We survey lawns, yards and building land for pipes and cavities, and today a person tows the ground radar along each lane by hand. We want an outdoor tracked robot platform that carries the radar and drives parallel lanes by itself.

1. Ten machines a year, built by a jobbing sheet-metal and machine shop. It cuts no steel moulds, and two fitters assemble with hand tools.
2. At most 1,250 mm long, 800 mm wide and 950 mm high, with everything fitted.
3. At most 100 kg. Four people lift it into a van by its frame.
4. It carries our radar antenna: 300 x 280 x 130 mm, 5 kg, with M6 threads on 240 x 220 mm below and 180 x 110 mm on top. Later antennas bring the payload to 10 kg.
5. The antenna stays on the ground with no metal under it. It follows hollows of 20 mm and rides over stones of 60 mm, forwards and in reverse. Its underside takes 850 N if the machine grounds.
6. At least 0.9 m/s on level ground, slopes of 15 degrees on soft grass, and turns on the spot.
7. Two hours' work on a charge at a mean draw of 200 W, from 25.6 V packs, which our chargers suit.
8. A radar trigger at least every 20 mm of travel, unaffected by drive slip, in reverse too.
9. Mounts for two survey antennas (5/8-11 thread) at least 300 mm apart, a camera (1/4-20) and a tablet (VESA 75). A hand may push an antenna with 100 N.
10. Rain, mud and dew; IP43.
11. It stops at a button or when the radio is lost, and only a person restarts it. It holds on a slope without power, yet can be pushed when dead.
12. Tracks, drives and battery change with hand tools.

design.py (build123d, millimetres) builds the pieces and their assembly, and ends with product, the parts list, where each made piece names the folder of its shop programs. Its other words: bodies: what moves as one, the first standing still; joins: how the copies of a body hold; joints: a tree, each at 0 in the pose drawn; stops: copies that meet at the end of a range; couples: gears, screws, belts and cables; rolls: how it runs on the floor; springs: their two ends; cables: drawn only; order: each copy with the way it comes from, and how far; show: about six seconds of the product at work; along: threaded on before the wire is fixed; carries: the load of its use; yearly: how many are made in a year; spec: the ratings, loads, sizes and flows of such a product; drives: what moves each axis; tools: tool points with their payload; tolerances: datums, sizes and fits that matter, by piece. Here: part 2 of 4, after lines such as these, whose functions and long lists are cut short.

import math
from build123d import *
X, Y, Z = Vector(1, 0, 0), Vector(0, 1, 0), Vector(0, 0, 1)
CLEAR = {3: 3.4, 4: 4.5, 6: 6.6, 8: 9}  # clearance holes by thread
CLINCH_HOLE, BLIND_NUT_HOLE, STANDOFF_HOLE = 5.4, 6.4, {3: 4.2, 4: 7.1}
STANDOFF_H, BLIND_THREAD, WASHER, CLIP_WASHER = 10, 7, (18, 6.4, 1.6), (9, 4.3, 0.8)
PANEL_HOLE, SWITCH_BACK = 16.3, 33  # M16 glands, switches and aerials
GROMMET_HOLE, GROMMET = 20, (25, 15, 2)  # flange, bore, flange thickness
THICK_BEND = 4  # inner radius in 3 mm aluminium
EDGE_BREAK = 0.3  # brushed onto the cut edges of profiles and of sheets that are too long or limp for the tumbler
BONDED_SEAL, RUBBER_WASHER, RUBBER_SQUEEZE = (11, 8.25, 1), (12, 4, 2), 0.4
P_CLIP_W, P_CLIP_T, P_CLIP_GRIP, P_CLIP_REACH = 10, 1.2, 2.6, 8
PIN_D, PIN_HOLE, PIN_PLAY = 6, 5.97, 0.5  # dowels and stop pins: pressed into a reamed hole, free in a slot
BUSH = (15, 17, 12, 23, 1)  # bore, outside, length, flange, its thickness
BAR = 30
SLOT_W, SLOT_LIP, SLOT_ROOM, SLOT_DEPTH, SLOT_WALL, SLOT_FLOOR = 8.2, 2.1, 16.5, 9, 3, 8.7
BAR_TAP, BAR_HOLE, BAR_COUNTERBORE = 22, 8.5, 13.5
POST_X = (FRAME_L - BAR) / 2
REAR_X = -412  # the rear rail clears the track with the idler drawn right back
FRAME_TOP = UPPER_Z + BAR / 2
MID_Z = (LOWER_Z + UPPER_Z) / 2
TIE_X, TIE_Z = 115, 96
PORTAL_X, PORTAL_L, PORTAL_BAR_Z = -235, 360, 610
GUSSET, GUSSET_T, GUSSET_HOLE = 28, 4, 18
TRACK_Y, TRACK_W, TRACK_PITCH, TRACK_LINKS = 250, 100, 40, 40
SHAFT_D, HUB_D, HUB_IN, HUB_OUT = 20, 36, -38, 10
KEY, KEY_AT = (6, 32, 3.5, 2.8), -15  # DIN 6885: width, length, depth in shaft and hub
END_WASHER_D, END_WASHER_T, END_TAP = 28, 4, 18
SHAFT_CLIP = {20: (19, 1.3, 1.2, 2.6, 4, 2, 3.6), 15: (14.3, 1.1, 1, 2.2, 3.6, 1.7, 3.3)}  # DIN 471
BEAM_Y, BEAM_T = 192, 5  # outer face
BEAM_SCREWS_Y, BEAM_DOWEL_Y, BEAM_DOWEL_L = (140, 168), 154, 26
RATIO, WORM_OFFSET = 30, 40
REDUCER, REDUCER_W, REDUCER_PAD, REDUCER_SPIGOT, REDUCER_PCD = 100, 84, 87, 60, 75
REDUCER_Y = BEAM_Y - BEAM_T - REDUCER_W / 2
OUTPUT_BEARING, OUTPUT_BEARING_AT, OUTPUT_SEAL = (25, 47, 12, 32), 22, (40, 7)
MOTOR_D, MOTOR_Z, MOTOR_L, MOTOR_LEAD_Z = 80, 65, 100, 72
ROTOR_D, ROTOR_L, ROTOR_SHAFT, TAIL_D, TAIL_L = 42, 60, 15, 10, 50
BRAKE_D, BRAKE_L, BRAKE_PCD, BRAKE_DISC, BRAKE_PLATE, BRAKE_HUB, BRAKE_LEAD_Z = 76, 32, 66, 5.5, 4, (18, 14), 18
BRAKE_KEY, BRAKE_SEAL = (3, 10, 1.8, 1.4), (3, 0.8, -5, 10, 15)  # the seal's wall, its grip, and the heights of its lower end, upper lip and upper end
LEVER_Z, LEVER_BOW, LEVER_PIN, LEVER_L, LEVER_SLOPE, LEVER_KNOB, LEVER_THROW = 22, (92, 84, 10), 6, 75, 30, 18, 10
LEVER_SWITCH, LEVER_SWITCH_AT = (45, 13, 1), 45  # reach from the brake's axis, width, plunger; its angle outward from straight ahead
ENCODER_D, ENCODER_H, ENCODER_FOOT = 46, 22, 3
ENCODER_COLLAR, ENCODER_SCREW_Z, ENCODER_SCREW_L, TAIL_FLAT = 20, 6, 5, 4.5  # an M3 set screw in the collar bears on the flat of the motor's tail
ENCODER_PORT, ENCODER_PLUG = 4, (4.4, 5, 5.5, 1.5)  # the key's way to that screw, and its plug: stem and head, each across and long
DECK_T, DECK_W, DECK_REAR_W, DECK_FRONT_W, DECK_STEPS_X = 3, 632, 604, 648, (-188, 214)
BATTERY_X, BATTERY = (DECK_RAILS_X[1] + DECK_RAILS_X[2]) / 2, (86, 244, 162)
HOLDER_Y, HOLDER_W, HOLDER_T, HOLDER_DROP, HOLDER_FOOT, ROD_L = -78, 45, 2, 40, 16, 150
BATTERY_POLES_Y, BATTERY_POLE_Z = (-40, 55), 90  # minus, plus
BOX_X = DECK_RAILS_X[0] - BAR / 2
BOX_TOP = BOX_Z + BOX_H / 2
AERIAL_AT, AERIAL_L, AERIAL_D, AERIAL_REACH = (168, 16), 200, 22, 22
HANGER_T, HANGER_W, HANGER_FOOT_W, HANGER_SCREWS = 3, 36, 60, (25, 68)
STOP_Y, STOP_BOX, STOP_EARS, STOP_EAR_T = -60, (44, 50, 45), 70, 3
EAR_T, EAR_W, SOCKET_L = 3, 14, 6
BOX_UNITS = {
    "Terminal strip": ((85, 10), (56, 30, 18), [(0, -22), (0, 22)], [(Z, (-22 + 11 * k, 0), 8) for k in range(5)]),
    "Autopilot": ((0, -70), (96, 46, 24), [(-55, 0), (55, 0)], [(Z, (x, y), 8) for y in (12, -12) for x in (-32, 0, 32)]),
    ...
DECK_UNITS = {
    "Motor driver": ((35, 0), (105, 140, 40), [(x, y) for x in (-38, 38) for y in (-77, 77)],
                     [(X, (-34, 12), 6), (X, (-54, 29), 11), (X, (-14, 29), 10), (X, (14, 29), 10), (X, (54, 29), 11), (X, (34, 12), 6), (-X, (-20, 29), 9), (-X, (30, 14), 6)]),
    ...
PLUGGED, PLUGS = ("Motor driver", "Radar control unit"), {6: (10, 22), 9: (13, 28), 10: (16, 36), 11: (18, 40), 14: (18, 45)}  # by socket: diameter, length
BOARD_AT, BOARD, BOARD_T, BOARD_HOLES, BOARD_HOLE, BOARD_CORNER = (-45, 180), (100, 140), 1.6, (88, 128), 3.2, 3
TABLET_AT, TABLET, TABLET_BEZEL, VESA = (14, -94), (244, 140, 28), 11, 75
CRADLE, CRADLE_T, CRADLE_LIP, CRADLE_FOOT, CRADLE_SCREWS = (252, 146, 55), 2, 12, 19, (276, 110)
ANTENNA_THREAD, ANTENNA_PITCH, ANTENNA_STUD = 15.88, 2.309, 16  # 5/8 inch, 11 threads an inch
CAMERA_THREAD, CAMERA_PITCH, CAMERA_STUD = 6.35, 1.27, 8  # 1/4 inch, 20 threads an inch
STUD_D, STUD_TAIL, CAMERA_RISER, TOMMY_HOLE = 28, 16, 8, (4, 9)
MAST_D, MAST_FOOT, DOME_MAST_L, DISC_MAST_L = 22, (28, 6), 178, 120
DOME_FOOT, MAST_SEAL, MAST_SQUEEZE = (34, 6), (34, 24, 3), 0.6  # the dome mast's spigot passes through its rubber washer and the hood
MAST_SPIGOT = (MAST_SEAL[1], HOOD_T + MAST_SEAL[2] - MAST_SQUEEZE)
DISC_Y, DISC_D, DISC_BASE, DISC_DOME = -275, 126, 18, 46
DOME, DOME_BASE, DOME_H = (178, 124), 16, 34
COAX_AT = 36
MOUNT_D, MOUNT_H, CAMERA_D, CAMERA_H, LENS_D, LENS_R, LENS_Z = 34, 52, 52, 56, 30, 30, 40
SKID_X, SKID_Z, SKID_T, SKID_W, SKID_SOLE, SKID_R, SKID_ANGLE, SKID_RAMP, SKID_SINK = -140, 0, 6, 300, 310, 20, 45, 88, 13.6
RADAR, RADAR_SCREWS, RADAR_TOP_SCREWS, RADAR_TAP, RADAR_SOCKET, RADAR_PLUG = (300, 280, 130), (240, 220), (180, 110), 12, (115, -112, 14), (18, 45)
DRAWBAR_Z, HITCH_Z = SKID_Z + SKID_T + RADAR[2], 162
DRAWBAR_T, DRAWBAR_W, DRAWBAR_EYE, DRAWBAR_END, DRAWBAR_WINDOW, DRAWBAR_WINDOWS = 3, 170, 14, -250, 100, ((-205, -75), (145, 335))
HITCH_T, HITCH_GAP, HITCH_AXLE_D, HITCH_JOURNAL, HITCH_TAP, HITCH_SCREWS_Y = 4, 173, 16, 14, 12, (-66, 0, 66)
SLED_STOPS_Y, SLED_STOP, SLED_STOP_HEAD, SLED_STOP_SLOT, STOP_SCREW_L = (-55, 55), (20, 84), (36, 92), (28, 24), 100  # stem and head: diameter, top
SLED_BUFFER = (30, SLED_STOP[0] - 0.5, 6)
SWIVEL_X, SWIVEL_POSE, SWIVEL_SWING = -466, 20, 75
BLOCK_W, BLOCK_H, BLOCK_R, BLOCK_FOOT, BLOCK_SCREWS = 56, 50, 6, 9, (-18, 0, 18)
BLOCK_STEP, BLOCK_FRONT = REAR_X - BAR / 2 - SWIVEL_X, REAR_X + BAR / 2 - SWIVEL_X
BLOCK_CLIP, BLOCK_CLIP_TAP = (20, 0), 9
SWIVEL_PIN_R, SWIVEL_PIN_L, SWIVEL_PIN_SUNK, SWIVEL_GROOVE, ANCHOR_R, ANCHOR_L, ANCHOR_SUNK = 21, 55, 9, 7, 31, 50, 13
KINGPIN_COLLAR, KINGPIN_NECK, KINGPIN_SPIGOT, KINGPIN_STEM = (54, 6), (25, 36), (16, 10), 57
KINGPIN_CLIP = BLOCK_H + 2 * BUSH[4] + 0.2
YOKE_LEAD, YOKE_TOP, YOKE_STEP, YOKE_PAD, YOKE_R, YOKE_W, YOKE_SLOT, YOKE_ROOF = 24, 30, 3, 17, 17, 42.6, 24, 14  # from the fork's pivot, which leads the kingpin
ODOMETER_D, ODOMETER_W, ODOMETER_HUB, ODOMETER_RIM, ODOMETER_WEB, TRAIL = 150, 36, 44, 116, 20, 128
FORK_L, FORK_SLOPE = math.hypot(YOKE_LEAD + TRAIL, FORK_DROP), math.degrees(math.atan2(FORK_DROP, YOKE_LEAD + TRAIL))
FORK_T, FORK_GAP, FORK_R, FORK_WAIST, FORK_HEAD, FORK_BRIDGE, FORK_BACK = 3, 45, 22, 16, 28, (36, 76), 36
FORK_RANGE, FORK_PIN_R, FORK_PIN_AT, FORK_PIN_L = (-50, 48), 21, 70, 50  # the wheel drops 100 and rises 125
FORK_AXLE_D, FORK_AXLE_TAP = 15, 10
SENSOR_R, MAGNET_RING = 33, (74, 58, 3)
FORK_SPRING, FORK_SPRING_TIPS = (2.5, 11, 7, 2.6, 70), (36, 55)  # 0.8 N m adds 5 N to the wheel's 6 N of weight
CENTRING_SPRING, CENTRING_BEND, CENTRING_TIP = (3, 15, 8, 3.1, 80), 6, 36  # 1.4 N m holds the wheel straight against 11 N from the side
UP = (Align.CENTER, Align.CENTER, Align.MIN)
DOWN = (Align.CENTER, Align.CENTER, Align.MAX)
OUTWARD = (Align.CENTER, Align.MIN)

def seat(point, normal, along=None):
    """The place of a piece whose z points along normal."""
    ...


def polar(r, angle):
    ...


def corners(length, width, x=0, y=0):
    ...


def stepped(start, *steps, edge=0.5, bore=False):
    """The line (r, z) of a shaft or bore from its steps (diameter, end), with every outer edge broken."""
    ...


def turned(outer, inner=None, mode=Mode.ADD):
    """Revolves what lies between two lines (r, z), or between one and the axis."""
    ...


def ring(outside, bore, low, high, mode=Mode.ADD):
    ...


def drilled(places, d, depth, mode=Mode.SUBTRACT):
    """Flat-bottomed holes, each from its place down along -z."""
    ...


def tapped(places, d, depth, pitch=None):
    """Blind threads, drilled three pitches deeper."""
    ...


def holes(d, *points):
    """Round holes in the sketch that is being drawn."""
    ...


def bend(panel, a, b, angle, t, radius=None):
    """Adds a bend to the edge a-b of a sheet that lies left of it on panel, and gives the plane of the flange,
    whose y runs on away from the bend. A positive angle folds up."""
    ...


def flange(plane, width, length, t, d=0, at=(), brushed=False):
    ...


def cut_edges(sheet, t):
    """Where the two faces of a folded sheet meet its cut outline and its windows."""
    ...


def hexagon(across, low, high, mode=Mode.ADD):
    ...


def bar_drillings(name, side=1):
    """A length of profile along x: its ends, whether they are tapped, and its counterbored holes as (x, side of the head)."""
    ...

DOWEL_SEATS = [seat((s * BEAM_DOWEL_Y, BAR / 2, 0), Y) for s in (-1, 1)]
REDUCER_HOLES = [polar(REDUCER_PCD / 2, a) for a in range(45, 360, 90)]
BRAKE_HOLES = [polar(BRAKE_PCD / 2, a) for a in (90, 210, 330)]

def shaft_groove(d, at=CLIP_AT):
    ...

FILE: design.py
HANGER_BOLTS_Y = (12 - HANGER_FOOT_W / 2, HANGER_FOOT_W / 2 - 12)


def make_box_hanger():
    """Ties the top of the box to the portal; its origin lies on the box's top front edge."""
    t, a, b = HANGER_T, PORTAL_X - BAR / 2 - BOX_X - HANGER_T - THICK_BEND, HANGER_FOOT_W / 2
    edge = [(a, b), (0, b), (-12, HANGER_W / 2), (-HANGER_SCREWS[1] - 10, HANGER_W / 2)]
    with BuildPart() as hanger:
        with BuildSketch() as top:
            Polygon(*edge, *[(x, -y) for x, y in edge[::-1]], align=None)
            fillet(top.vertices().group_by(Axis.X)[0], 6)
            holes(CLEAR[4], *[(-depth, 0) for depth in HANGER_SCREWS])
        extrude(amount=t)
        drop = BOX_TOP - THICK_BEND - PORTAL_BAR_Z
        flange(bend(Plane.XY, (a, -b), (a, b), -90, t, THICK_BEND), 2 * b, drop + 12, t, CLEAR[6], [(y, drop) for y in HANGER_BOLTS_Y])
    return hanger.part


# Tablet cradle, antenna mast and studs

def make_tablet_cradle():
    t = CRADLE_T
    a, b, leg = CRADLE[0] / 2 - 2 * t, CRADLE[1] / 2 - 2 * t, CRADLE[2] - 4 * t
    with BuildPart() as cradle:
        with BuildSketch():
            Rectangle(2 * a, 2 * b)
            holes(CLEAR[4], *corners(VESA, VESA))  # VESA 75
        extrude(amount=t)
        for s in (-1, 1):
            flange(bend(Plane.XY, (s * a, s * b), (-s * a, s * b), -90, t), 2 * a, CRADLE_LIP, t)
            end = bend(Plane.XY, (s * a, -s * b), (s * a, s * b), -90, t)
            flange(end, 2 * b, leg, t)
            foot = bend(end, (b, leg), (-b, leg), 90, t)
            flange(foot, 2 * b, CRADLE_FOOT, t, CLEAR[4], [(k * CRADLE_SCREWS[1] / 2, (CRADLE_SCREWS[0] - CRADLE[0]) / 2 - t) for k in (-1, 1)])
    return cradle.part


DISC_MAST_OUT = stepped(0, MAST_FOOT, (MAST_D, DISC_MAST_L), (ANTENNA_THREAD, DISC_MAST_L + ANTENNA_STUD), edge=1.5)
DOME_MAST_OUT = [*stepped(-MAST_SPIGOT[1], (MAST_SPIGOT[0], 0), DOME_FOOT),
                 *stepped(0, DOME_FOOT, (MAST_D, DOME_MAST_L), (ANTENNA_THREAD, DOME_MAST_L + ANTENNA_STUD), edge=1.5)[4:]]
CAMERA_STUD_OUT = stepped(-STUD_TAIL, (8, 0), (STUD_D, CAMERA_RISER), (CAMERA_THREAD, CAMERA_RISER + CAMERA_STUD), edge=0.8)
RELIEF = {8: (6.2, 2.5), ANTENNA_THREAD: (12.8, 4.15), CAMERA_THREAD: (4.6, 2)}  # thread reliefs: diameter, width


def thread_relief(d, shoulder, way):
    ring(d + 0.2, RELIEF[d][0], *sorted((shoulder, shoulder + way * RELIEF[d][1])), Mode.SUBTRACT)


def make_mast(line, length):
    """Ends in the 5/8-11 UNC stud of a survey antenna."""
    with BuildPart() as mast:
        turned(line)
        thread_relief(ANTENNA_THREAD, length, 1)
        tapped([seat(Z * line[0][1], -Z)], 8, BAR_TAP)
    return mast.part


def make_dome_mast():
    """Its spigot is screwed down on the hood plate, metal on metal; the hood's skin carries only the rubber washer."""
    return make_mast(DOME_MAST_OUT, DOME_MAST_L)


def make_disc_mast():
    return make_mast(DISC_MAST_OUT, DISC_MAST_L)


def make_camera_stud():
    """From the post's M8 to a camera's 1/4-20 UNC; a tommy bar tightens it."""
    with BuildPart() as stud:
        turned(CAMERA_STUD_OUT)
        thread_relief(8, 0, -1)
        thread_relief(CAMERA_THREAD, CAMERA_RISER, 1)
        drilled([seat((STUD_D / 2, 0, CAMERA_RISER / 2), X)], *TOMMY_HOLE)
    return stud.part


# Radar sled

RADAR_HOLES, RADAR_TOP_HOLES = corners(*RADAR_SCREWS), corners(*RADAR_TOP_SCREWS)
HITCH_AXLE_OUT = stepped(-HITCH_GAP / 2, (BUSH[0] - 0.1, HITCH_JOURNAL - HITCH_GAP / 2), (HITCH_AXLE_D, HITCH_GAP / 2 - HITCH_JOURNAL), (BUSH[0] - 0.1, HITCH_GAP / 2), edge=0.3)
SLED_STOP_OUT = stepped(0, SLED_STOP, SLED_STOP_HEAD)


def sled_angle(face_z, r, height):
    """The angle at which a face of the drawbar's floor meets a rim of radius r round the stops, that high over the tie rail."""
    behind, above = POST_X - TIE_X + r, TIE_Z + BAR / 2 + height - HITCH_Z
    return math.degrees(math.atan2(above, behind) + math.asin((HITCH_Z - face_z) / math.hypot(behind, above)))


SLED_DROOP = sled_angle(DRAWBAR_Z, SLED_BUFFER[0] / 2, SLED_BUFFER[2])
SLED_LIFT = sled_angle(DRAWBAR_Z + DRAWBAR_T, SLED_STOP_HEAD[0] / 2 - 0.5, SLED_STOP[1])


def make_radar_skid():
    """Hot-bent plastic, so that no metal lies under the radar. It rides up over stones of 70 mm, forward and in reverse."""
    t, a, b = SKID_T, SKID_SOLE / 2, SKID_W / 2
    with BuildPart() as skid:
        with BuildSketch():
            Rectangle(2 * a, 2 * b)
        extrude(amount=t)
        for s in (-1, 1):
            with BuildSketch(bend(Plane.XY, (s * a, -s * b), (s * a, s * b), SKID_ANGLE, t, SKID_R)) as ramp:
                Rectangle(SKID_W, SKID_RAMP, align=OUTWARD)
                fillet(ramp.vertices().group_by(Axis.Y)[-1], SKID_R)
            extrude(amount=t)
        with Locations(*[seat(p, -Z) for p in RADAR_HOLES]):
            CounterSinkHole(CLEAR[6] / 2, SKID_SINK / 2, t, 90)
    return skid.part


def make_drawbar(brushed=True):
    """A channel from the hinge under the front rail to the top of the radar; x is the rover's."""
    t, half, eye = DRAWBAR_T, DRAWBAR_W / 2 - DRAWBAR_T - THICK_BEND, HITCH_Z - DRAWBAR_Z
    rear, front = DRAWBAR_END, POST_X + DRAWBAR_EYE
    with BuildPart() as bar:
        with BuildSketch():
            Polygon((rear, -half), (front, -half), (front, half), (rear, half), align=None)
            holes(CLEAR[6], *[(SKID_X + x, y) for x, y in RADAR_TOP_HOLES])
            with Locations(*[(TIE_X, y) for y in SLED_STOPS_Y]):
                SlotOverall(*SLED_STOP_SLOT, mode=Mode.SUBTRACT)
            for start, end in DRAWBAR_WINDOWS:
                with Locations(((start + end) / 2, 0)):
                    RectangleRounded(end - start, DRAWBAR_WINDOW, 20, mode=Mode.SUBTRACT)
        extrude(amount=t)
        bend(Plane.XY, (rear, -half), (front, -half), 90, t, THICK_BEND)
        bend(Plane.XY, (front, half), (rear, half), 90, t, THICK_BEND)
        for s in (-1, 1):
            with BuildSketch(Plane.XZ.offset(s * (DRAWBAR_W - t) / 2)) as side:
                Polygon((rear, t + THICK_BEND), (front, t + THICK_BEND), (front, eye + DRAWBAR_EYE), (rear, eye + DRAWBAR_EYE), align=None)
                fillet(side.vertices().group_by(Axis.Y)[-1], DRAWBAR_EYE)
                holes(BUSH[1] + 0.2, (POST_X, eye))
            extrude(amount=t / 2, both=True)
        if brushed:
            chamfer(cut_edges(bar.part, t), EDGE_BREAK)
    return bar.part


def make_hitch_bracket():
    """Hangs under the front rail; its legs shut in the drawbar and its bushes."""
    t, a, b = HITCH_T, BAR / 2, HITCH_GAP / 2 - THICK_BEND
    drop = MID_Z - BAR / 2 - t - THICK_BEND - HITCH_Z
    with BuildPart() as bracket:
        with BuildSketch():
            Rectangle(2 * a, 2 * b)
            holes(CLEAR[6], *[(0, y) for y in HITCH_SCREWS_Y])
        extrude(amount=t)
        for s in (-1, 1):
            with BuildSketch(bend(Plane.XY, (s * a, s * b), (-s * a, s * b), -90, t, THICK_BEND)) as leg:
                Rectangle(2 * a, drop + DRAWBAR_EYE, align=OUTWARD)
                fillet(leg.vertices().group_by(Axis.Y)[-1], 10)
                holes(CLEAR[6], (0, drop))
            extrude(amount=t)
    return bracket.part


def make_hitch_axle():
    with BuildPart() as axle:
        turned(HITCH_AXLE_OUT)
        tapped([seat(Z * (s * HITCH_GAP / 2), Z * s) for s in (-1, 1)], 6, HITCH_TAP)
    return axle.part


def make_sled_stop():
    """Stands on the tie rail and passes through the drawbar: its head ends the lift, the buffer at its foot the droop, and its stem takes a push from the side."""
    with BuildPart() as stop:
        turned(SLED_STOP_OUT)
        drilled([Pos(0, 0, SLED_STOP_HEAD[1])], CLEAR[6], SLED_STOP_HEAD[1])
    return stop.part


# Measuring wheel

BLOCK_HOLES = [(REAR_X - SWIVEL_X, y) for y in BLOCK_SCREWS]
SWIVEL_ARC = SWIVEL_SWING - math.degrees(PIN_PLAY / 2 / SWIVEL_PIN_R)
KINGPIN_END = -KINGPIN_NECK[1] - KINGPIN_SPIGOT[1]
KINGPIN_OUT = stepped(KINGPIN_END, (KINGPIN_SPIGOT[0] - 0.1, -KINGPIN_NECK[1]), (KINGPIN_NECK[0], -KINGPIN_COLLAR[1]), (KINGPIN_COLLAR[0], 0), (BUSH[0] - 0.05, KINGPIN_STEM), edge=0.8)
FORK_AXLE_OUT = stepped(-FORK_GAP / 2, (FORK_AXLE_D - 0.1, FORK_GAP / 2))
FORK_PIN, YOKE_PIN_SEAT = polar(FORK_PIN_R, FORK_PIN_AT), (SWIVEL_PIN_R - YOKE_LEAD, 0, YOKE_TOP - YOKE_STEP)


def block_plan():
    with BuildSketch() as plan:
        Rectangle(BLOCK_FRONT, BLOCK_W, align=(Align.MIN, Align.CENTER))
        fillet(plan.vertices().group_by(Axis.X)[-1], BLOCK_R)
        Circle(BLOCK_W / 2)
    return plan.sketch


def make_swivel_block():
    with BuildPart() as block:
        extrude(block_plan(), BLOCK_H)
        drilled([Pos(x, y, BLOCK_H) for x, y in BLOCK_HOLES], CLEAR[6], BLOCK_H)
        with Locations((BLOCK_STEP, 0, BLOCK_FOOT)):
            Box(2 * BAR, 2 * BLOCK_W, BLOCK_H, align=(Align.MIN, Align.CENTER, Align.MIN), mode=Mode.SUBTRACT)
        turned(stepped(0, (BUSH[1], BLOCK_H), bore=True), mode=Mode.SUBTRACT)
        with BuildSketch():  # the stop pin runs in this groove
            SlotArc(CenterArc((0, 0), SWIVEL_PIN_R, -SWIVEL_ARC, 2 * SWIVEL_ARC), PIN_D + PIN_PLAY)
        extrude(amount=SWIVEL_GROOVE, mode=Mode.SUBTRACT)
        drilled([seat(X * ANCHOR_R, -Z)], PIN_HOLE, ANCHOR_SUNK + 1)
        tapped([Pos(*BLOCK_CLIP, BLOCK_H)], 4, BLOCK_CLIP_TAP)
    return block.part


def make_kingpin():
    """Its neck is the centring spring's arbor; its collar steadies the stop pin."""
    with BuildPart() as pin:
        turned(KINGPIN_OUT)
        shaft_groove(BUSH[0], KINGPIN_CLIP)
        tapped([seat(Z * KINGPIN_END, -Z)], 8, END_TAP)
        drilled([Pos(SWIVEL_PIN_R, 0, 0)], PIN_D + 0.1, KINGPIN_COLLAR[1])
    return pin.part


def yoke_side():
    rear = -YOKE_LEAD - YOKE_PAD
    with BuildSketch(Plane.XZ) as side:
        Polygon((rear, YOKE_TOP), (rear, YOKE_ROOF - 4), (-YOKE_R / 2, -YOKE_R), (YOKE_R, -YOKE_R), (YOKE_R, YOKE_TOP), align=None)
        fillet(side.vertices().group_by(Axis.Y)[0], YOKE_R)
    return side.sketch


def make_swivel_yoke():
    """Screwed under the kingpin. The fork's pivot lies at the origin, and the fork spring in the slot round it."""
    with BuildPart() as yoke:
        extrude(yoke_side(), YOKE_W / 2, both=True)
        with Locations((0, 0, YOKE_ROOF)):
            Box(2 * YOKE_W, YOKE_SLOT, YOKE_W, align=DOWN, mode=Mode.SUBTRACT)
        with Locations((YOKE_PAD - YOKE_LEAD, 0, YOKE_TOP)):  # this step passes under the anchor pin
            Box(YOKE_W, YOKE_W, YOKE_STEP, align=(Align.MIN, Align.CENTER, Align.MAX), mode=Mode.SUBTRACT)
        with Locations(*[seat(Y * (s * YOKE_W / 2), Y * s) for s in (-1, 1)]):
            CounterSinkHole(BUSH[1] / 2, BUSH[1] / 2 + 0.5, YOKE_W / 2, 90)
        drilled([seat((FORK_PIN[0], YOKE_W / 2, FORK_PIN[1]), Y)], PIN_D, YOKE_W)
        with Locations((-YOKE_LEAD, 0, YOKE_TOP)):
            CounterSinkHole(KINGPIN_SPIGOT[0] / 2, KINGPIN_SPIGOT[0] / 2 + 0.5, KINGPIN_SPIGOT[1] + 0.5, 90)
        drilled([Pos(-YOKE_LEAD, 0, YOKE_TOP)], CLEAR[8], YOKE_TOP - YOKE_ROOF)
        drilled([Pos(YOKE_PIN_SEAT)], PIN_HOLE, YOKE_TOP - YOKE_STEP - YOKE_ROOF)
    return yoke.part


def make_fork():
    """The pivot lies at the origin, the wheel toward -x, the bridge below."""
    t, half = FORK_T, FORK_GAP / 2 - THICK_BEND
    bridge = Plane.XY.offset(-FORK_BACK)
    near, far, neck = -FORK_BRIDGE[0], -FORK_BRIDGE[1], t + THICK_BEND - FORK_BACK
    x, y = polar(FORK_R, math.degrees(math.acos((FORK_R - FORK_WAIST) / FORK_L)))
    slack = math.degrees(PIN_PLAY / 2 / FORK_PIN_R)
    pin_way = CenterArc((0, 0), FORK_PIN_R, FORK_PIN_AT - FORK_SLOPE + FORK_RANGE[0] + slack, FORK_RANGE[1] - FORK_RANGE[0] - 2 * slack)
    with BuildPart() as fork:
        with BuildSketch(bridge):
            Polygon((far, -half), (near, -half), (near, half), (far, half), align=None)
        extrude(amount=t)
        bend(bridge, (far, -half), (near, -half), 90, t, THICK_BEND)
        bend(bridge, (near, half), (far, half), 90, t, THICK_BEND)
        for s in (-1, 1):
            with BuildSketch(Plane.XZ.offset(-s * (FORK_GAP + t) / 2)):
                Circle(FORK_HEAD)
                with Locations((-FORK_L, 0)):
                    Circle(FORK_R)
                Polygon((0, FORK_WAIST), (x - FORK_L, y), (x - FORK_L, -y), (0, -FORK_WAIST), align=None)
                Polygon((far - FORK_BACK, 0), (far, neck), (near, neck), (near + FORK_BACK, 0), align=None)
                holes(CLEAR[6], (0, 0), (-FORK_L, 0))
                SlotArc(pin_way, PIN_D + PIN_PLAY, mode=Mode.SUBTRACT)
                if s > 0:
                    holes(8.3, (SENSOR_R - FORK_L, 0))
            extrude(amount=t / 2, both=True)
    return fork.part


def spring_leg(behind, above, way):
    """A leg of the fork spring whose tip lies there from the pivot: its length, and the angle about y from upright at which it meets the coil."""
    reach = math.hypot(behind, above)
    return math.sqrt(reach**2 - FORK_SPRING[1] ** 2), math.degrees(way * math.acos(FORK_SPRING[1] / reach) - math.atan2(behind, above))


ROOF_LEG, ROOF_LEG_AT = spring_leg(FORK_SPRING_TIPS[0], YOKE_ROOF - FORK_SPRING[0] / 2, 1)
BRIDGE_LEG, BRIDGE_LEG_AT = spring_leg(FORK_SPRING_TIPS[1], FORK_T - FORK_BACK + FORK_SPRING[0] / 2, -1)
FORK_SPRING_WRAP = 360 * (FORK_SPRING[2] + 1) + BRIDGE_LEG_AT - FORK_SLOPE - ROOF_LEG_AT
FORK_SPRING_RISE = FORK_SPRING[3] * FORK_SPRING_WRAP / 360
FORK_SPRING_ENDS = [Vector(FORK_SPRING[1], -ROOF_LEG, 0), Vector(FORK_SPRING[1], BRIDGE_LEG, FORK_SPRING_RISE).rotate(Axis.Z, FORK_SPRING_WRAP)]
CENTRING_SIDE = (PIN_D + CENTRING_SPRING[0]) / 2
CENTRING_AT = math.degrees(math.asin((CENTRING_BEND - CENTRING_SIDE) / (CENTRING_SPRING[1] + CENTRING_BEND)))  # where a leg's bend meets the coil
CENTRING_CROOK = polar(CENTRING_SPRING[1] + CENTRING_BEND, CENTRING_AT)[0]
CENTRING_WRAP = 360 * CENTRING_SPRING[2] + SWIVEL_POSE - 2 * CENTRING_AT
CENTRING_RISE = CENTRING_SPRING[3] * CENTRING_WRAP / 360
CENTRING_ENDS = [Vector(CENTRING_TIP, -CENTRING_SIDE, 0), Vector(CENTRING_TIP, CENTRING_SIDE, CENTRING_RISE).rotate(Axis.Z, SWIVEL_POSE)]


def coils(wire, r, rise):
    ring(2 * r + wire + 0.1, 2 * r - wire - 0.1, -wire / 2 - 0.05, rise + wire / 2 + 0.05)


def make_fork_spring():
    """One leg bears on the yoke's roof, the other presses the fork's bridge down; a rising wheel winds it tighter."""
    wire, r, *_ = FORK_SPRING
    with BuildPart() as spring:
        coils(wire, r, FORK_SPRING_RISE)
        drilled([seat(FORK_SPRING_ENDS[0], -Y)], wire, ROOF_LEG, Mode.ADD)
        drilled([seat(FORK_SPRING_ENDS[1], Y.rotate(Axis.Z, FORK_SPRING_WRAP))], wire, BRIDGE_LEG, Mode.ADD)
    return spring.part


def make_centring_spring():
    """Its crossed legs pinch the anchor pin and the stop pin between them, so that a swing either way winds it tighter."""
    wire, r, *_ = CENTRING_SPRING
    with BuildPart() as leg:
        with BuildLine() as way:
            Line(CENTRING_ENDS[0], (CENTRING_CROOK, -CENTRING_SIDE))
            CenterArc((CENTRING_CROOK, CENTRING_BEND - CENTRING_SIDE), CENTRING_BEND, -90, CENTRING_AT - 90)
        with BuildSketch(Plane(origin=CENTRING_ENDS[0], z_dir=-X)):
            Circle(wire / 2)
        sweep(path=way.line)
    with BuildPart() as spring:
        coils(wire, r, CENTRING_RISE)
        with Locations(Location(), Pos(0, 0, CENTRING_RISE) * Rot(0, 0, SWIVEL_POSE) * Rot(180, 0, 0)):
            add(leg.part)
    return spring.part


def make_fork_axle():
    with BuildPart() as axle:
        turned(FORK_AXLE_OUT)
        tapped([seat(Z * (s * FORK_GAP / 2), Z * s) for s in (-1, 1)], 6, FORK_AXLE_TAP)
    return axle.part


def make_supply_board():
    """Fuses the logic, makes its 5 V, latches the start, precharges the motor driver, and switches contactor and brakes through the stop loop."""
    with BuildPart() as board:
        with BuildSketch():
            RectangleRounded(*BOARD, BOARD_CORNER)
            holes(BOARD_HOLE, *corners(*BOARD_HOLES))
        extrude(amount=BOARD_T)
    return board.part


# Standard parts

def make_cap_screw(d, length):
    """ISO 4762"""
    head, key = {4: (7, 3), 6: (10, 5), 8: (13, 6)}[d]
    with BuildPart() as screw:
        turned([(d / 2 - 0.5, -length), (d / 2, 0.5 - length), (d / 2, 0), (head / 2, 0), (head / 2, 0.9 * d), (head / 2 - 0.1 * d, d)])
        hexagon(key, 0.45 * d, d, Mode.SUBTRACT)
    return screw.part


def make_button_screw(d, length):
    """ISO 7380"""
    head, high, key = {3: (5.7, 1.65, 2), 4: (7.6, 2.2, 2.5), 6: (10.5, 3.3, 4)}[d]
    with BuildPart() as screw:
        turned([(d / 2 - 0.4, -length), (d / 2, 0.4 - length), (d / 2, 0), (head / 2, 0), (head / 2, 0.2 * high), (0.42 * head, 0.6 * high), (0.65 * key, high)])
        hexagon(key, 0.4 * high, high, Mode.SUBTRACT)
    return screw.part

def make_set_screw(d, length):
    """ISO 4026"""
    with BuildPart() as screw:
        turned([(0.38 * d, -length), (d / 2, 0.12 * d - length), (d / 2, 0)])
        hexagon(d / 2, -0.4 * length, 0, Mode.SUBTRACT)
    return screw.part


def make_radar_screw():
    """Countersunk M6 x 16, to ISO 10642"""
    with BuildPart() as screw:
        turned([(2.5, -16), (3, -15.5), (3, -3.7), (6.7, 0)])
        hexagon(4, -2.5, 0, Mode.SUBTRACT)
    return screw.part


def make_tension_screw():
    """ISO 4017 M8 x 80"""
    with BuildPart() as screw:
        Cylinder(4, 80, align=DOWN)
        hexagon(13, 0, 5.3)
    return screw.part


def make_rod():
    with BuildPart() as rod:
        Cylinder(3, ROD_L, align=DOWN)
    return rod.part


def make_nut(d, across, high):
    with BuildPart() as nut:
        hexagon(across, 0, high)
        drilled([Pos(0, 0, high)], d, high)
    return nut.part


def make_locking_nut(d, across, high, top):
    """ISO 7040, with its nylon insert"""
    with BuildPart() as nut:
        add(make_nut(d, across, high))
        turned([(0.47 * across, high), (0.47 * across, top - 0.9), (0.4 * across, top)], [(d / 2, high), (d / 2, top)])
    return nut.part


def make_flange_bolt():
    """DIN 6921 M6 x 10"""
    with BuildPart() as bolt:
        turned([(2.3, -10), (3, -9), (3, 0), (7.1, 0), (7.1, 1.1), (5, 2)])
        hexagon(10, 0, 6.6)
    return bolt.part


def make_seal_lip():
    """Of the bonded seal; it stands out of its steel ring until the bolt is tight."""
    web, t = BONDED_SEAL[1] / 2 - 0.01, BONDED_SEAL[2]
    with BuildPart() as lip:
        turned([(3.73, -0.15), (web, 0), (web, t), (3.73, t + 0.15)], [(3.54, -0.15), (3.35, 0.3 * t), (3.35, 0.7 * t), (3.54, t + 0.15)])
    return lip.part


def make_sleeve(outside, bore, length):
    with BuildPart() as sleeve:
        ring(outside, bore, 0, length)
    return sleeve.part


def make_clinch_nut():
    with BuildPart() as nut:
        turned([(CLINCH_HOLE / 2, -0.9), (CLINCH_HOLE / 2, 0), (3.95, 0), (3.95, 2)], [(2, -0.9), (2, 2)])
    return nut.part


def make_blind_nut():
    """A clinch nut with a closed end, for walls that keep water out."""
    with BuildPart() as nut:
        turned([(BLIND_NUT_HOLE / 2, -0.9), (BLIND_NUT_HOLE / 2, 0), (4, 0), (4, 2.1), (2.6, 2.1), (2.6, 10.3)])
        drilled([seat(Z * -0.9, -Z)], 4, BLIND_THREAD + 0.9)
    return nut.part


def make_blind_standoff():
    with BuildPart() as standoff:
        Cylinder(STANDOFF_HOLE[4] / 2, STANDOFF_H, align=UP)
        drilled([Pos(0, 0, STANDOFF_H)], 4, BLIND_THREAD)
    return standoff.part


def make_grooved_pin():
    """ISO 8742: three grooves swell its middle third."""
    with BuildPart() as pin:
        turned(stepped(0, (PIN_D, FORK_PIN_L / 3), (PIN_D + 0.1, 2 * FORK_PIN_L / 3), (PIN_D, FORK_PIN_L), edge=0.6))
    return pin.part


def make_pin(d, length):
    with BuildPart() as pin:
        turned(stepped(0, (d, length), edge=0.6))
    return pin.part


def make_slot_nut(d):
    """Hammer nut for slot 8; its shoulders lie on z = 0, the slot runs along x."""
    length, width, thick, bevel, rib = 16, 7.8, 4.2, 1.8, 1.6
    with BuildPart() as nut:
        with BuildSketch(Plane.YZ):
            Polygon((-length / 2, 0), (-length / 2, bevel - thick), (bevel - length / 2, -thick), (length / 2 - bevel, -thick), (length / 2, bevel - thick), (length / 2, 0), align=None)
        extrude(amount=width / 2, both=True)
        for across, amount, mode in ((length, -thick, Mode.INTERSECT), (width, rib, Mode.ADD)):
            with BuildSketch() as plan:
                Rectangle(width, across)
                fillet([v for v in plan.vertices() if v.X * v.Y > 0], width * 0.45)  # two corners are round, so that it can turn one way
            extrude(amount=amount, mode=mode)
        drilled([Pos(0, 0, rib)], d, rib + thick)
    return nut.part


def make_gusset():
    with BuildPart() as gusset:
        with BuildSketch(Plane.XZ):
            Polygon((0, 0), (GUSSET, 0), (GUSSET, GUSSET_T), (GUSSET_T, GUSSET), (0, GUSSET), align=None)
        extrude(amount=GUSSET / 2, both=True)
        with Locations((GUSSET_T, 0, GUSSET_T)):
            Box(GUSSET, GUSSET - 6, GUSSET, align=(Align.MIN, Align.CENTER, Align.MIN), mode=Mode.SUBTRACT)
        drilled([seat((GUSSET_HOLE, 0, GUSSET_T), Z), seat((GUSSET_T, 0, GUSSET_HOLE), X)], CLEAR[6], GUSSET_T)
    return gusset.part


def make_inner_ring(bearing):
    return make_sleeve(bearing[3], bearing[0], bearing[2])


def make_outer_ring(bearing):
    """With its balls and seals."""
    _, outside, width, inner = bearing
    race = (outside + inner) / 4 + 1
    with BuildPart() as outer:
        turned([(race, 0), (outside / 2, 0), (outside / 2, width), (race, width)], [(race, 0.3), (inner / 2 + 0.3, 0.3), (inner / 2 + 0.3, width - 0.3), (race, width - 0.3)])
    return outer.part


def make_shaft_circlip(d):
    groove, _, t, wide, lug, hole, gap = SHAFT_CLIP[d]
    inner, across = groove / 2, gap / 2 + hole
    with BuildPart() as clip:
        with BuildSketch() as flat:
            with Locations((0, 0.2 * wide)):
                Circle(inner + 0.8 * wide)
            with Locations(*[(s * across, -0.6 * inner) for s in (-1, 1)]):
                Rectangle(2 * hole, inner + lug, align=(Align.CENTER, Align.MAX))
            Circle(inner + lug, mode=Mode.INTERSECT)
            Circle(inner, mode=Mode.SUBTRACT)
            Rectangle(gap, inner + 2 * lug, align=(Align.CENTER, Align.MAX), mode=Mode.SUBTRACT)
            fillet(flat.vertices(), 0.15 * wide)
            holes(hole, *[(s * across, -math.sqrt((inner + lug - hole) ** 2 - across**2)) for s in (-1, 1)])
        extrude(amount=t)
    return clip.part


def make_key(key):
    with BuildPart() as bar:
        with BuildSketch():
            SlotOverall(key[1], key[0])
        extrude(amount=key[0])
    return bar.part


def make_bush():
    bore, outside, length, collar, t = BUSH
    with BuildPart() as bush:
        turned([(outside / 2, t - length), (outside / 2, 0), (collar / 2, 0), (collar / 2, t)], [(bore / 2, t - length), (bore / 2, t)])
    return bush.part


def make_grommet():
    """Pushed into a panel of 2.7 to 3.3 mm, whose face lies on z = 0; its cone leads in."""
    # A membrane across the bore, which the cables pierce, seals and grips them; it is left out
    outside, bore, lip = GROMMET
    r = GROMMET_HOLE / 2
    with BuildPart() as grommet:
        turned([(r - 0.5, -DECK_T - 3), (r + 1, -DECK_T), (r, -DECK_T), (r, 0), (outside / 2, 0), (outside / 2 - 1, lip)], stepped(-DECK_T - 3, (bore, lip), bore=True))
    return grommet.part


def make_cable_gland():
    with BuildPart() as gland:
        turned([(8, -6), (8, 5), (7.5, 5), (7.5, 7), (8.7, 7), (8.7, 16), (6.5, 21)])
        hexagon(18, 0, 5)
        hexagon(18, 7, 14)
        drilled([Pos(0, 0, 21)], 9, 27)
    return gland.part


def make_p_clip(d):
    """Its lower leg lies on z = 0; the cable runs along y above the origin, the screw stands at +x."""
    t, r, b, screw = P_CLIP_T, (d + P_CLIP_T) / 2, 1 + P_CLIP_T / 2, d / 2 + P_CLIP_REACH
    centre, upper, end = r + t / 2, P_CLIP_GRIP - t / 2, screw + 5
    fall = math.degrees(math.asin((centre - upper - b) / (r + b)))
    knee = polar(r + b, fall)[0]
    with BuildPart() as clip:
        with BuildLine(Plane.XZ) as band:
            Line((end, t / 2), (0, t / 2))
            CenterArc((0, centre), r, -90, -270 - fall)
            CenterArc((knee, upper + b), b, 180 - fall, 90 + fall)
            Line((knee, upper), (end, upper))
        with BuildSketch(Plane(origin=(end, 0, t / 2), x_dir=Y, z_dir=-X)):
            Rectangle(P_CLIP_W, t)
        sweep(path=band.line)
        drilled([Pos(screw, 0, P_CLIP_GRIP)], 4.4, P_CLIP_GRIP)
        fillet(clip.edges().filter_by(Axis.Z).group_by(Axis.X)[-1], 0.4 * P_CLIP_W)
    return clip.part


def make_cable_strap():
    """Round the portal post and the lead beside it."""
    with BuildPart() as strap:
        with BuildSketch():
            with Locations((3, 0)):
                RectangleRounded(BAR + 9, BAR + 3, 2)
                Rectangle(BAR + 6, BAR, mode=Mode.SUBTRACT)
        extrude(amount=8, both=True)
    return strap.part


# Gearmotor, brake and encoder

def make_reducer_case():
    half = REDUCER_W / 2
    with BuildPart() as case:
        with BuildSketch(Plane.XZ):
            RectangleRounded(REDUCER, REDUCER, 14)
        extrude(amount=half - 3, both=True)
        with Locations(Rot(90, 0, 0)):
            Cylinder(REDUCER_PAD / 2, REDUCER_W)
            Cylinder(REDUCER_SPIGOT / 2, REDUCER_W + 5)
        with Locations((-WORM_OFFSET, 0, -REDUCER / 2)):
            Cylinder(25, REDUCER / 2 + MOTOR_Z, align=UP)
        with BuildSketch(Plane.XY.offset(MOTOR_Z)):
            with Locations((-WORM_OFFSET, 0)):
                RectangleRounded(MOTOR_D, MOTOR_D, 8)
        extrude(amount=-8)
        with Locations(*[(REDUCER / 2, y, 0) for y in range(-24, 25, 12)]):  # cooling ribs
            Box(8, 6, REDUCER, mode=Mode.SUBTRACT)
        for s in (-1, 1):
            mouth = seat(Y * (s * (half + 2.5)), Y * s)
            drilled([mouth], OUTPUT_SEAL[0], 11)
            drilled([seat(Y * (s * (OUTPUT_BEARING_AT + OUTPUT_BEARING[2])), Y * s)], OUTPUT_BEARING[1], OUTPUT_BEARING[2])
            drilled([mouth], OUTPUT_SEAL[0] - 1, half + 2.5)
            drilled([seat((x, s * half, z), Y * s) for x, z in REDUCER_HOLES], 8, END_TAP)
        drilled([seat(Y * 13, Y)], 60, 26)
        drilled([Pos(-WORM_OFFSET, 0, 24)], 27, 48)
        drilled([Pos(-WORM_OFFSET, 0, MOTOR_Z)], ROTOR_SHAFT + 0.1, MOTOR_Z + 43)
    return case.part


def keyseat(key, d, at):
    with BuildSketch(Plane(origin=(d / 2 - key[2], 0, at), x_dir=Z, z_dir=X)) as seat_plan:
        SlotOverall(key[1], key[0])
    extrude(seat_plan.sketch, key[0], mode=Mode.SUBTRACT)


OUTPUT_AT = TRACK_Y - REDUCER_Y
OUTPUT_END = OUTPUT_AT + HUB_OUT - 1


def make_worm_wheel():
    """With the output shaft."""
    d = OUTPUT_BEARING[0]
    with BuildPart() as wheel:
        turned(stepped(-REDUCER_W / 2 - 2, (d, -OUTPUT_BEARING_AT), (30, -11), (55, 11), (30, OUTPUT_BEARING_AT), (d, OUTPUT_AT + HUB_IN), (SHAFT_D, OUTPUT_END)))
        keyseat(KEY, SHAFT_D, OUTPUT_AT + KEY_AT)
        drilled([Pos(0, 0, OUTPUT_END)], 8, END_TAP)
    return wheel.part


def make_output_seal():
    """Its lip faces the oil, at z = 0."""
    r, (outside, width) = OUTPUT_BEARING[0] / 2, OUTPUT_SEAL
    with BuildPart() as seal:
        turned([(outside / 2, 0), (outside / 2, width)], [(outside / 2 - 2, 0), (outside / 2 - 2, width - 2), (r + 2, width - 2), (r + 2.5, 0.5), (r + 1.5, 0.5), (r - 0.4, 2), (r + 1.5, width)])
    return seal.part


def make_worm():
    with BuildPart() as worm:
        turned(stepped(-42, (ROTOR_SHAFT, -22), (24, 22), (ROTOR_SHAFT, MOTOR_Z), edge=0))
    return worm.part


def make_motor_stator():
    with BuildPart() as stator:
        with BuildSketch():
            RectangleRounded(MOTOR_D, MOTOR_D, 8)
        extrude(amount=8)
        r = MOTOR_D / 2
        turned([(r - 1, 8), (r - 1, 18), (r - 2, 18), (r - 2, MOTOR_L - 16), (r - 1, MOTOR_L - 16), (r - 1, MOTOR_L)])
        drilled([Pos(x, y, 13) for x, y in corners(MOTOR_D - 14, MOTOR_D - 14)], 8.5, 5, Mode.ADD)  # heads of the flange screws
        drilled([seat((0, -r - SOCKET_L, MOTOR_LEAD_Z), -Y)], 16, 12, Mode.ADD)
        drilled([Pos(0, 0, (MOTOR_L + ROTOR_L) / 2 + 1)], ROTOR_D + 1, ROTOR_L + 2)
        drilled([Pos(0, 0, MOTOR_L)], ROTOR_SHAFT + 0.1, MOTOR_L)
        drilled([Pos(x, y, MOTOR_L) for x, y in BRAKE_HOLES], 4, 12)
    return stator.part


def make_motor_rotor():
    with BuildPart() as rotor:
        turned(stepped(0, (ROTOR_SHAFT, (MOTOR_L - ROTOR_L) / 2), (ROTOR_D, (MOTOR_L + ROTOR_L) / 2), (ROTOR_SHAFT, MOTOR_L), (TAIL_D, MOTOR_L + TAIL_L)))
        keyseat(BRAKE_KEY, TAIL_D, MOTOR_L + BRAKE_HUB[1] / 2)
        with Locations((TAIL_FLAT, 0, MOTOR_L + BRAKE_L)):
            Box(TAIL_D, TAIL_D, TAIL_L, align=(Align.MIN, Align.CENTER, Align.MIN), mode=Mode.SUBTRACT)
    return rotor.part


def make_brake_body():
    low = BRAKE_DISC + BRAKE_PLATE + 0.15
    with BuildPart() as body:
        ring(BRAKE_D, BRAKE_HUB[0] + 1, low, BRAKE_L)
        drilled([Pos(x, y, low) for x, y in BRAKE_HOLES], 7, low, Mode.ADD)
        drilled([seat((0, s * LEVER_BOW[0] / 2, LEVER_Z), Y * s) for s in (-1, 1)], LEVER_PIN, (LEVER_BOW[0] - BRAKE_D) / 2 + 1, Mode.ADD)
        drilled([seat((0, s * (LEVER_BOW[1] / 2 - 0.5), LEVER_Z), Y * s) for s in (-1, 1)], LEVER_BOW[2], (LEVER_BOW[1] - BRAKE_D) / 2 + 1, Mode.ADD)
        drilled([Pos(x, y, BRAKE_L) for x, y in BRAKE_HOLES], 4.3, BRAKE_L)
    return body.part


def make_brake_seal():
    """A boot round disc and armature, stretched over the motor's end and the brake's body; drawn before it is stretched."""
    wall, grip, low, lip, high = BRAKE_SEAL
    motor, brake = MOTOR_D / 2 - grip, BRAKE_D / 2 - grip
    with BuildPart() as seal:
        turned([(motor + wall, low), (motor + wall, lip), (brake + wall, lip + 2), (brake + wall, high)], [(motor, low), (motor, lip), (brake, lip), (brake, high)])
    return seal.part


def make_brake_lever():
    """Pulled down from under the front cover, it lifts the brake and latches, so that a dead rover can be pushed."""
    outside, inside, high = LEVER_BOW
    root = Pos((outside + inside) / 4 + 1, 0, 0) * Rot(0, 90 + LEVER_SLOPE, 0)
    with BuildPart() as lever:
        ring(outside, inside, -high / 2, high / 2)
        with Locations((-high / 2 - 1, 0, 0)):
            Box(outside, outside, high, align=(Align.MAX, Align.CENTER, Align.CENTER), mode=Mode.SUBTRACT)
        drilled([seat(Y * outside, Y)], LEVER_PIN + 0.1, 2 * outside)
        drilled([root * Pos(0, 0, LEVER_L)], 8, LEVER_L, Mode.ADD)
        with Locations(root * Pos(0, 0, LEVER_L)):
            Sphere(LEVER_KNOB / 2)
    return lever.part


def make_lever_switch():
    """On the brake's rim above the lever's bow, which holds its plunger in while the lever is back."""
    reach, width, plunger = LEVER_SWITCH
    low = LEVER_Z + LEVER_BOW[2] / 2 + plunger
    with BuildPart() as switch:
        with Locations((0, 0, low)):
            Box(reach, width, BRAKE_L - low, align=(Align.MIN, Align.CENTER, Align.MIN))
        Cylinder(BRAKE_D / 2, 3 * BRAKE_L, mode=Mode.SUBTRACT)
        drilled([Pos(reach - 2, 0, low + 0.5)], 2, plunger + 0.5, Mode.ADD)
    return switch.part


def make_brake_plate():
    with BuildPart() as plate:
        ring(BRAKE_D - 1, BRAKE_HUB[0] + 1, BRAKE_DISC, BRAKE_DISC + BRAKE_PLATE)
        drilled([Pos(x, y, BRAKE_L) for x, y in BRAKE_HOLES], 7.4, BRAKE_L)
    return plate.part


def make_brake_disc():
    with BuildPart() as disc:
        ring(BRAKE_PCD - 9, TAIL_D, 0, BRAKE_DISC)
        ring(BRAKE_HUB[0], TAIL_D, 0, BRAKE_HUB[1])
        Box(TAIL_D / 2 + BRAKE_KEY[3], BRAKE_KEY[0], BRAKE_HUB[1], align=(Align.MIN, Align.CENTER, Align.MIN), mode=Mode.SUBTRACT)
    return disc.part


def encoder_port(r):
    """A place on the set screw's axis, r from the shaft's."""
    return seat((r, 0, ENCODER_SCREW_Z), X)


def make_encoder_case():
    with BuildPart() as case:
        turned([(BRAKE_D / 2, 0), (BRAKE_D / 2, ENCODER_FOOT), (ENCODER_D / 2, ENCODER_FOOT), (ENCODER_D / 2, ENCODER_H - 1), (ENCODER_D / 2 - 1, ENCODER_H)])
        drilled([Pos(0, 0, ENCODER_H - 2)], 16.2, ENCODER_H)
        drilled([Pos(0, 0, 13)], 38, 4)
        drilled([Pos(0, 0, 13)], ENCODER_COLLAR + 2, 13)
        drilled([encoder_port(ENCODER_D / 2)], ENCODER_PORT, ENCODER_D / 2)
        drilled([Pos(x, y, ENCODER_FOOT) for x, y in BRAKE_HOLES], CLEAR[4], ENCODER_FOOT)
    return case.part


def make_encoder_disc():
    """Its hollow shaft slides over the motor's tail by hand."""
    with BuildPart() as disc:
        turned(stepped(2, (ENCODER_COLLAR, 10), (36, 12), (16, 18), edge=0), stepped(2, (TAIL_D, 18), bore=True))
        drilled([encoder_port(ENCODER_COLLAR / 2)], 3, ENCODER_COLLAR / 2)
    return disc.part


def make_encoder_plug():
    """Drawn before its stem is squeezed."""
    stem, length, head, high = ENCODER_PLUG
    with BuildPart() as stopper:
        turned(stepped(-length, (stem, 0), (head, high)))
    return stopper.part


# Electric units

def socket_place(size, way, at):
    """Where a socket stands on a unit's case."""
    if way.Z:
        return seat((*at, size[2]), way)
    return seat((way.X * size[0] / 2, at[0], at[1]) if way.X else (at[0], way.Y * size[1] / 2, at[1]), way)


def plug(at, d, length):
    # A plug is drawn as part of the unit that it stands in
    drilled([at * Pos(0, 0, 0.7 * length)], d, 0.7 * length, Mode.ADD)
    drilled([at * Pos(0, 0, length)], 0.7 * d, length, Mode.ADD)


def make_unit(name, ribs=0):
    """A cased unit with its fixing ears and its sockets."""
    _, size, ears, sockets = {**BOX_UNITS, **DECK_UNITS}[name]
    with BuildPart() as case:
        with BuildSketch():
            RectangleRounded(size[0], size[1], 3)
        extrude(amount=size[2])
        chamfer(case.edges().group_by(Axis.Z)[-1], 1)
        with BuildSketch():
            with Locations(*ears):
                RectangleRounded(EAR_W + 1, EAR_W + 1, 2)
            holes(CLEAR[4], *ears)
        extrude(amount=EAR_T)
        for way, at, d in sockets:
            mouth = socket_place(size, way, at) * Pos(0, 0, SOCKET_L)
            drilled([mouth], d, SOCKET_L + 1, Mode.ADD)
            if name in PLUGGED:
                plug(mouth, *PLUGS[d])
        if ribs:
            with Locations((0, 0, size[2])), GridLocations(1, size[1] / (ribs + 1), 1, ribs):
                Box(size[0] - 20, size[1] / (ribs + 1) / 2, 12, mode=Mode.SUBTRACT)
    return case.part


def make_isolator():
    with BuildPart() as isolator:
        add(make_unit("Isolator"))
        with Locations((0, 18, DECK_UNITS["Isolator"][1][2])):
            Box(24, 7, 10, align=UP)  # its lever
    return isolator.part


def make_battery():
    with BuildPart() as pack:
        with BuildSketch():
            RectangleRounded(BATTERY[0], BATTERY[1], 14)
        extrude(amount=BATTERY[2])
        fillet(pack.edges().group_by(Axis.Z)[-1], 10)
        chamfer(pack.edges().group_by(Axis.Z)[0], 2)
        with BuildSketch(Plane.XY.offset(BATTERY[2] - 34)):  # seam of its lid
            Rectangle(2 * BATTERY[0], 2 * BATTERY[1])
            RectangleRounded(BATTERY[0] - 2, BATTERY[1] - 2, 13, mode=Mode.SUBTRACT)
        extrude(amount=1.5, mode=Mode.SUBTRACT)
        drilled([Pos(0, 12, BATTERY[2] + 1.5)], 12, 2, Mode.ADD)  # charge button
        drilled([seat((BATTERY[0] / 2 + SOCKET_L, y, BATTERY_POLE_Z), X) for y in BATTERY_POLES_Y], 16, SOCKET_L, Mode.ADD)
    return pack.part


RADAR_MOUTH = seat((RADAR_SOCKET[0] - RADAR_PLUG[0] / 2, RADAR_SOCKET[1], RADAR[2] + RADAR_SOCKET[2]), -X)


def make_radar():
    with BuildPart() as radar:
        with BuildSketch():
            RectangleRounded(RADAR[0], RADAR[1], 20)
        extrude(amount=RADAR[2])
        fillet(radar.edges().group_by(Axis.Z)[-1], 10)
        with Locations((*RADAR_SOCKET[:2], RADAR[2])):  # its angled socket
            Box(RADAR_PLUG[0], RADAR_PLUG[0] + 4, 2 * RADAR_SOCKET[2] - 2, align=UP)
        plug(RADAR_MOUTH, *RADAR_PLUG)
        drilled([*[seat(p, -Z) for p in RADAR_HOLES], *[Pos(*p, RADAR[2]) for p in RADAR_TOP_HOLES]], 6, RADAR_TAP)
    return radar.part


TABLET_SOCKET = seat((TABLET[0] / 2 + SOCKET_L, -46, 13), X)


def make_tablet_case():
    with BuildPart() as case:
        with BuildSketch():
            RectangleRounded(TABLET[0], TABLET[1], 8)
        extrude(amount=TABLET[2] - 3)
        with BuildSketch(Plane.XY.offset(TABLET[2] - 3)):  # the screen
            RectangleRounded(TABLET[0] - 2 * TABLET_BEZEL, TABLET[1] - 2 * TABLET_BEZEL, 2)
        extrude(amount=2)
        drilled([TABLET_SOCKET], 12, SOCKET_L, Mode.ADD)
        drilled([seat(p, -Z) for p in corners(VESA, VESA)], 4, 10)
    return case.part


def make_tablet_bezel():
    with BuildPart() as bezel:
        with BuildSketch(Plane.XY.offset(TABLET[2] - 3)):
            RectangleRounded(TABLET[0], TABLET[1], 8)
            RectangleRounded(TABLET[0] - 2 * TABLET_BEZEL, TABLET[1] - 2 * TABLET_BEZEL, 2, mode=Mode.SUBTRACT)
        extrude(amount=3)
    return bezel.part


def antenna_sockets():
    drilled([seat((0, 0, 0), -Z)], ANTENNA_THREAD, ANTENNA_STUD + 2)
    drilled([seat((COAX_AT, 0, -4), -Z)], 12, DISC_BASE, Mode.ADD)


def make_disc_antenna():
    r, rim = DISC_D / 2, DISC_BASE + 8
    with BuildPart() as antenna:
        with BuildSketch(Plane.XZ):
            with BuildLine():
                Polyline((0, DISC_BASE + DISC_DOME), (0, 0), (20, 0), (26, 10), (r - 6, DISC_BASE - 4), (r, DISC_BASE), (r, rim - 3), (r - 3, rim))
                Spline((r - 3, rim), (0.66 * r, DISC_BASE + DISC_DOME - 10), (0, DISC_BASE + DISC_DOME), tangents=((-1, 3), (-1, 0)))
            make_face()
        revolve(axis=Axis.Z)
        antenna_sockets()
    return antenna.part


def make_dome_antenna():
    rim = DOME_BASE + 6
    with BuildPart() as antenna:
        for levels, ruled in (([(6, 0.8), (DOME_BASE, 1), (rim, 1)], True),
                              ([(rim + DOME_H * math.sin(a), math.cos(a)) for a in map(math.radians, (0, 15, 32, 50, 68, 84))], False)):
            for z, share in levels:
                with BuildSketch(Plane.XY.offset(z)):
                    Ellipse(share * DOME[0] / 2, share * DOME[1] / 2)
            loft(ruled=ruled)
        Cylinder(20, 7, align=UP)
        antenna_sockets()
    return antenna.part


def make_camera_mount():
    """Ball head, drawn locked."""
    with BuildPart() as mount:
        turned([(MOUNT_D / 2, 0), (MOUNT_D / 2, 22), (MOUNT_D / 2 - 4, 30), (5, 30), (5, MOUNT_H - 6), (15, MOUNT_H - 6), (15, MOUNT_H),
                (CAMERA_THREAD / 2, MOUNT_H), (CAMERA_THREAD / 2, MOUNT_H + 6)])
        with Locations((0, 0, 28)):
            Sphere(11)
        drilled([seat((-MOUNT_D / 2 - 10, 0, 14), -X)], 7, 12, Mode.ADD)
        with Locations((-MOUNT_D / 2 - 13, 0, 14)):
            Box(8, 26, 10)  # locking wing
        drilled([seat((0, 0, 0), -Z)], CAMERA_THREAD, CAMERA_STUD + 2)
    return mount.part


LENS_PLACES = [seat((*polar(LENS_R, a), LENS_Z), polar(1, a)) for a in (-5, 115, 235)]


def make_camera_body():
    r = CAMERA_D / 2
    with BuildPart() as body:
        turned([(r - 9, 0), (r, 14), (r, CAMERA_H - 4)])
        with BuildSketch(Plane.XY.offset(CAMERA_H - 4)):  # finned cap
            Circle(r - 4)
            with PolarLocations(r - 2, 6, start_angle=25):
                SlotOverall(34, 10)
        extrude(amount=4)
        drilled(LENS_PLACES, LENS_D - 4, 12, Mode.ADD)
        drilled([seat((r - 4, 0, 0), -Z)], 7, 16, Mode.ADD)
        drilled([seat((0, 0, 0), -Z)], CAMERA_THREAD, 8)
    return body.part


def make_camera_lens():
    with BuildPart() as lens:
        Cylinder(LENS_D / 2 - 2, 16, align=UP)
        fillet(lens.edges().group_by(Axis.Z)[-1], LENS_D / 2 - 4)
    return lens.part


def make_stop_box():
    length, width, high = STOP_BOX
    with BuildPart() as box:
        with BuildSketch():
            RectangleRounded(length, width, 5)
        extrude(amount=high)
        fillet(box.edges().group_by(Axis.Z)[-1], 2)
        with BuildSketch():
            RectangleRounded(BAR - 4, STOP_EARS + 18, 4)
            holes(CLEAR[6], *[(0, k * STOP_EARS / 2) for k in (-1, 1)])
        extrude(amount=STOP_EAR_T)
        drilled([Pos(0, 0, high + 11)], 29, 11, Mode.ADD)
        drilled([seat((length / 2 + SOCKET_L, 0, high / 2), X)], 12, SOCKET_L, Mode.ADD)
    return box.part


def make_stop_head():
    with BuildPart() as head:
        Cylinder(9, 7, align=UP)
        with Locations((0, 0, 7)):
            Cylinder(20, 14, align=UP)
        fillet(head.edges().group_by(Axis.Z)[-1], 8)
    return head.part


def make_panel_part(d, high, behind):
    """A switch, vent or small aerial with an M16 neck; the panel's face lies on z = 0."""
    with BuildPart() as part:
        turned([(7, -behind), (8, 1 - behind), (8, 0), (d / 2, 0), (d / 2, high)])
        fillet(part.edges().group_by(Axis.Z)[-1].filter_by(GeomType.CIRCLE), 0.4 * high)
    return part.part


def make_key_switch():
    with BuildPart() as switch:
        add(make_panel_part(22, 6, SWITCH_BACK))
        with Locations((0, 0, 6)):
            Box(9, 1.5, 6, mode=Mode.SUBTRACT)
    return switch.part


def make_start_button():
    with BuildPart() as body:
        turned([(7, -26), (7, -15), (8, -15), (8, 0), (9, 0), (9, 1.2), (8.2, 2)])
        drilled([Pos(0, 0, 2)], 12.2, 5.1)
        with Locations(*[(x, 0, -26) for x in (-4, 0, 4)]):  # solder tabs
            Box(0.5, 2.8, SWITCH_BACK - 26, align=DOWN)
    return body.part


def make_start_cap():
    with BuildPart() as cap:
        turned(stepped(-0.5, (12, 2.3), edge=0.2))
    return cap.part


def make_telemetry_aerial():
    with BuildPart() as aerial:
        add(make_panel_part(24, AERIAL_REACH, 10))
        with Locations(seat((-16, 0, AERIAL_REACH), X)):
            Cylinder(AERIAL_D / 2, AERIAL_L, align=UP)
        fillet(aerial.edges().group_by(Axis.X)[-1], 6)
    return aerial.part


# Measuring wheel

def make_odometer_centre():
    hub, side, web, rim = ODOMETER_HUB / 2, ODOMETER_W / 2, ODOMETER_WEB / 2, ODOMETER_RIM / 2
    half = [(17, hub), (18, web), (rim - 6, web), (rim - 4, side), (rim, side)]
    with BuildPart() as centre:
        turned([*[(r, -z) for r, z in half], *half[::-1]], [(FORK_AXLE_D / 2, -hub), (FORK_AXLE_D / 2, hub)])
    return centre.part


def make_odometer_tread():
    with BuildPart() as tread:
        Cylinder(ODOMETER_D / 2, ODOMETER_W)
        fillet(tread.edges().filter_by(GeomType.CIRCLE), 9)
        Cylinder(ODOMETER_RIM / 2, ODOMETER_W, mode=Mode.SUBTRACT)
    return tread.part


# The rover shakes, so its screws have a nylon locking patch; they are listed by the plain screw's number
(FRAME_SCREW, CAP_SCREW, STOP_SCREW, WHEEL_SCREW, BRAKE_SCREW, CLAMP_SCREW, FOOT_SCREW, BEAM_SCREW, PANEL_SCREW, COVER_SCREW, CRADLE_SCREW, UNIT_SCREW, SHORT_SCREW, BOARD_SCREW) = (
    f"{kind} screw, nylon patch" for kind in ("Frame", "Cap", "Stop", "Wheel", "Brake", "Clamp", "Foot", "Beam", "Panel", "Cover", "Cradle", "Unit", "Short", "Board"))
FLANGE_BOLT, SET_SCREW = "Flange bolt, nylon patch", "Set screw, nylon patch"

# Where the copies stand. Each belongs to a group, by which bodies, joins and the order of assembly name it.

PLACES = {}
FLIP = Rot(180, 0, 0)


def place(piece, group, *places):
    PLACES.setdefault(piece, []).extend((group, at) for at in places)


def found(group, *pieces):
    return [(f"{piece}-{k}", at) for piece in pieces or PLACES for k, (g, at) in enumerate(PLACES[piece], 1) if g == group]


def named(group, *pieces):
    return [name for name, _ in found(group, *pieces)]


def one(group, piece):
    return named(group, piece)[0]


def laid(piece, shape):
    return [at * shape for _, at in PLACES[piece]]


def lift(z):
    return Pos(0, 0, z)


def slot_screws(group, points, normal, along, grip, screw=PANEL_SCREW):
    """Screws through grip mm into slot nuts; the points lie on the profile's face."""
    for p in map(Vector, points):
        place("Slot nut", group, seat(p - normal * SLOT_LIP, normal, along))
        place(screw, group, seat(p + normal * grip, normal))


def clinch_screws(group, faces, sheet, grip, nuts, screw=SHORT_SCREW, nut="Clinch nut"):
    """M4 screws through grip mm into nuts that are clinched into the back of a sheet."""
    place(nut, nuts, *[at * lift(-sheet) * FLIP for at in faces])
    place(screw, group, *[at * lift(grip) for at in faces])


def panel_parts(piece, group, faces, sheet, nut="Lock nut"):
    place(piece, group, *faces)
    place(nut, group, *[at * lift(-sheet) * FLIP for at in faces])


def cable_clip(group, d, face):
    """A P-clip whose screw stands on face and whose cable lies toward its -x; gives a point of the cable's axis."""
    at = face * Pos(-d / 2 - P_CLIP_REACH, 0, 0)
    place(f"Cable clip {d} mm", group, at)
    place("Clip washer", group, face * lift(P_CLIP_GRIP))
    place(UNIT_SCREW, group, face * lift(P_CLIP_GRIP + CLIP_WASHER[2]))
    return (at * lift(d / 2 + P_CLIP_T)).position


def rail_clip(d, x, y, legs):
    """Under the deck rail at x, with its legs that way."""
    place("Clip nut", "clips", seat((x, y, FRAME_TOP - BAR + SLOT_LIP), -Z, Y))
    return cable_clip("clips", d, seat((x, y, FRAME_TOP - BAR), -Z, legs))


def end_rail(group, at):
    place("End rail", group, at)
    place("Beam dowel", group, *[at * mouth * lift(BEAM_T - BEAM_DOWEL_L) for mouth in DOWEL_SEATS])


def frame_screws(group, rail, side, at):
    """The screws in a rail's counterbores."""
    place(FRAME_SCREW, group, *[at * seat(X * x + way * (BAR / 2 - SLOT_DEPTH), way) for x, way in bar_drillings(rail, side)[3]])
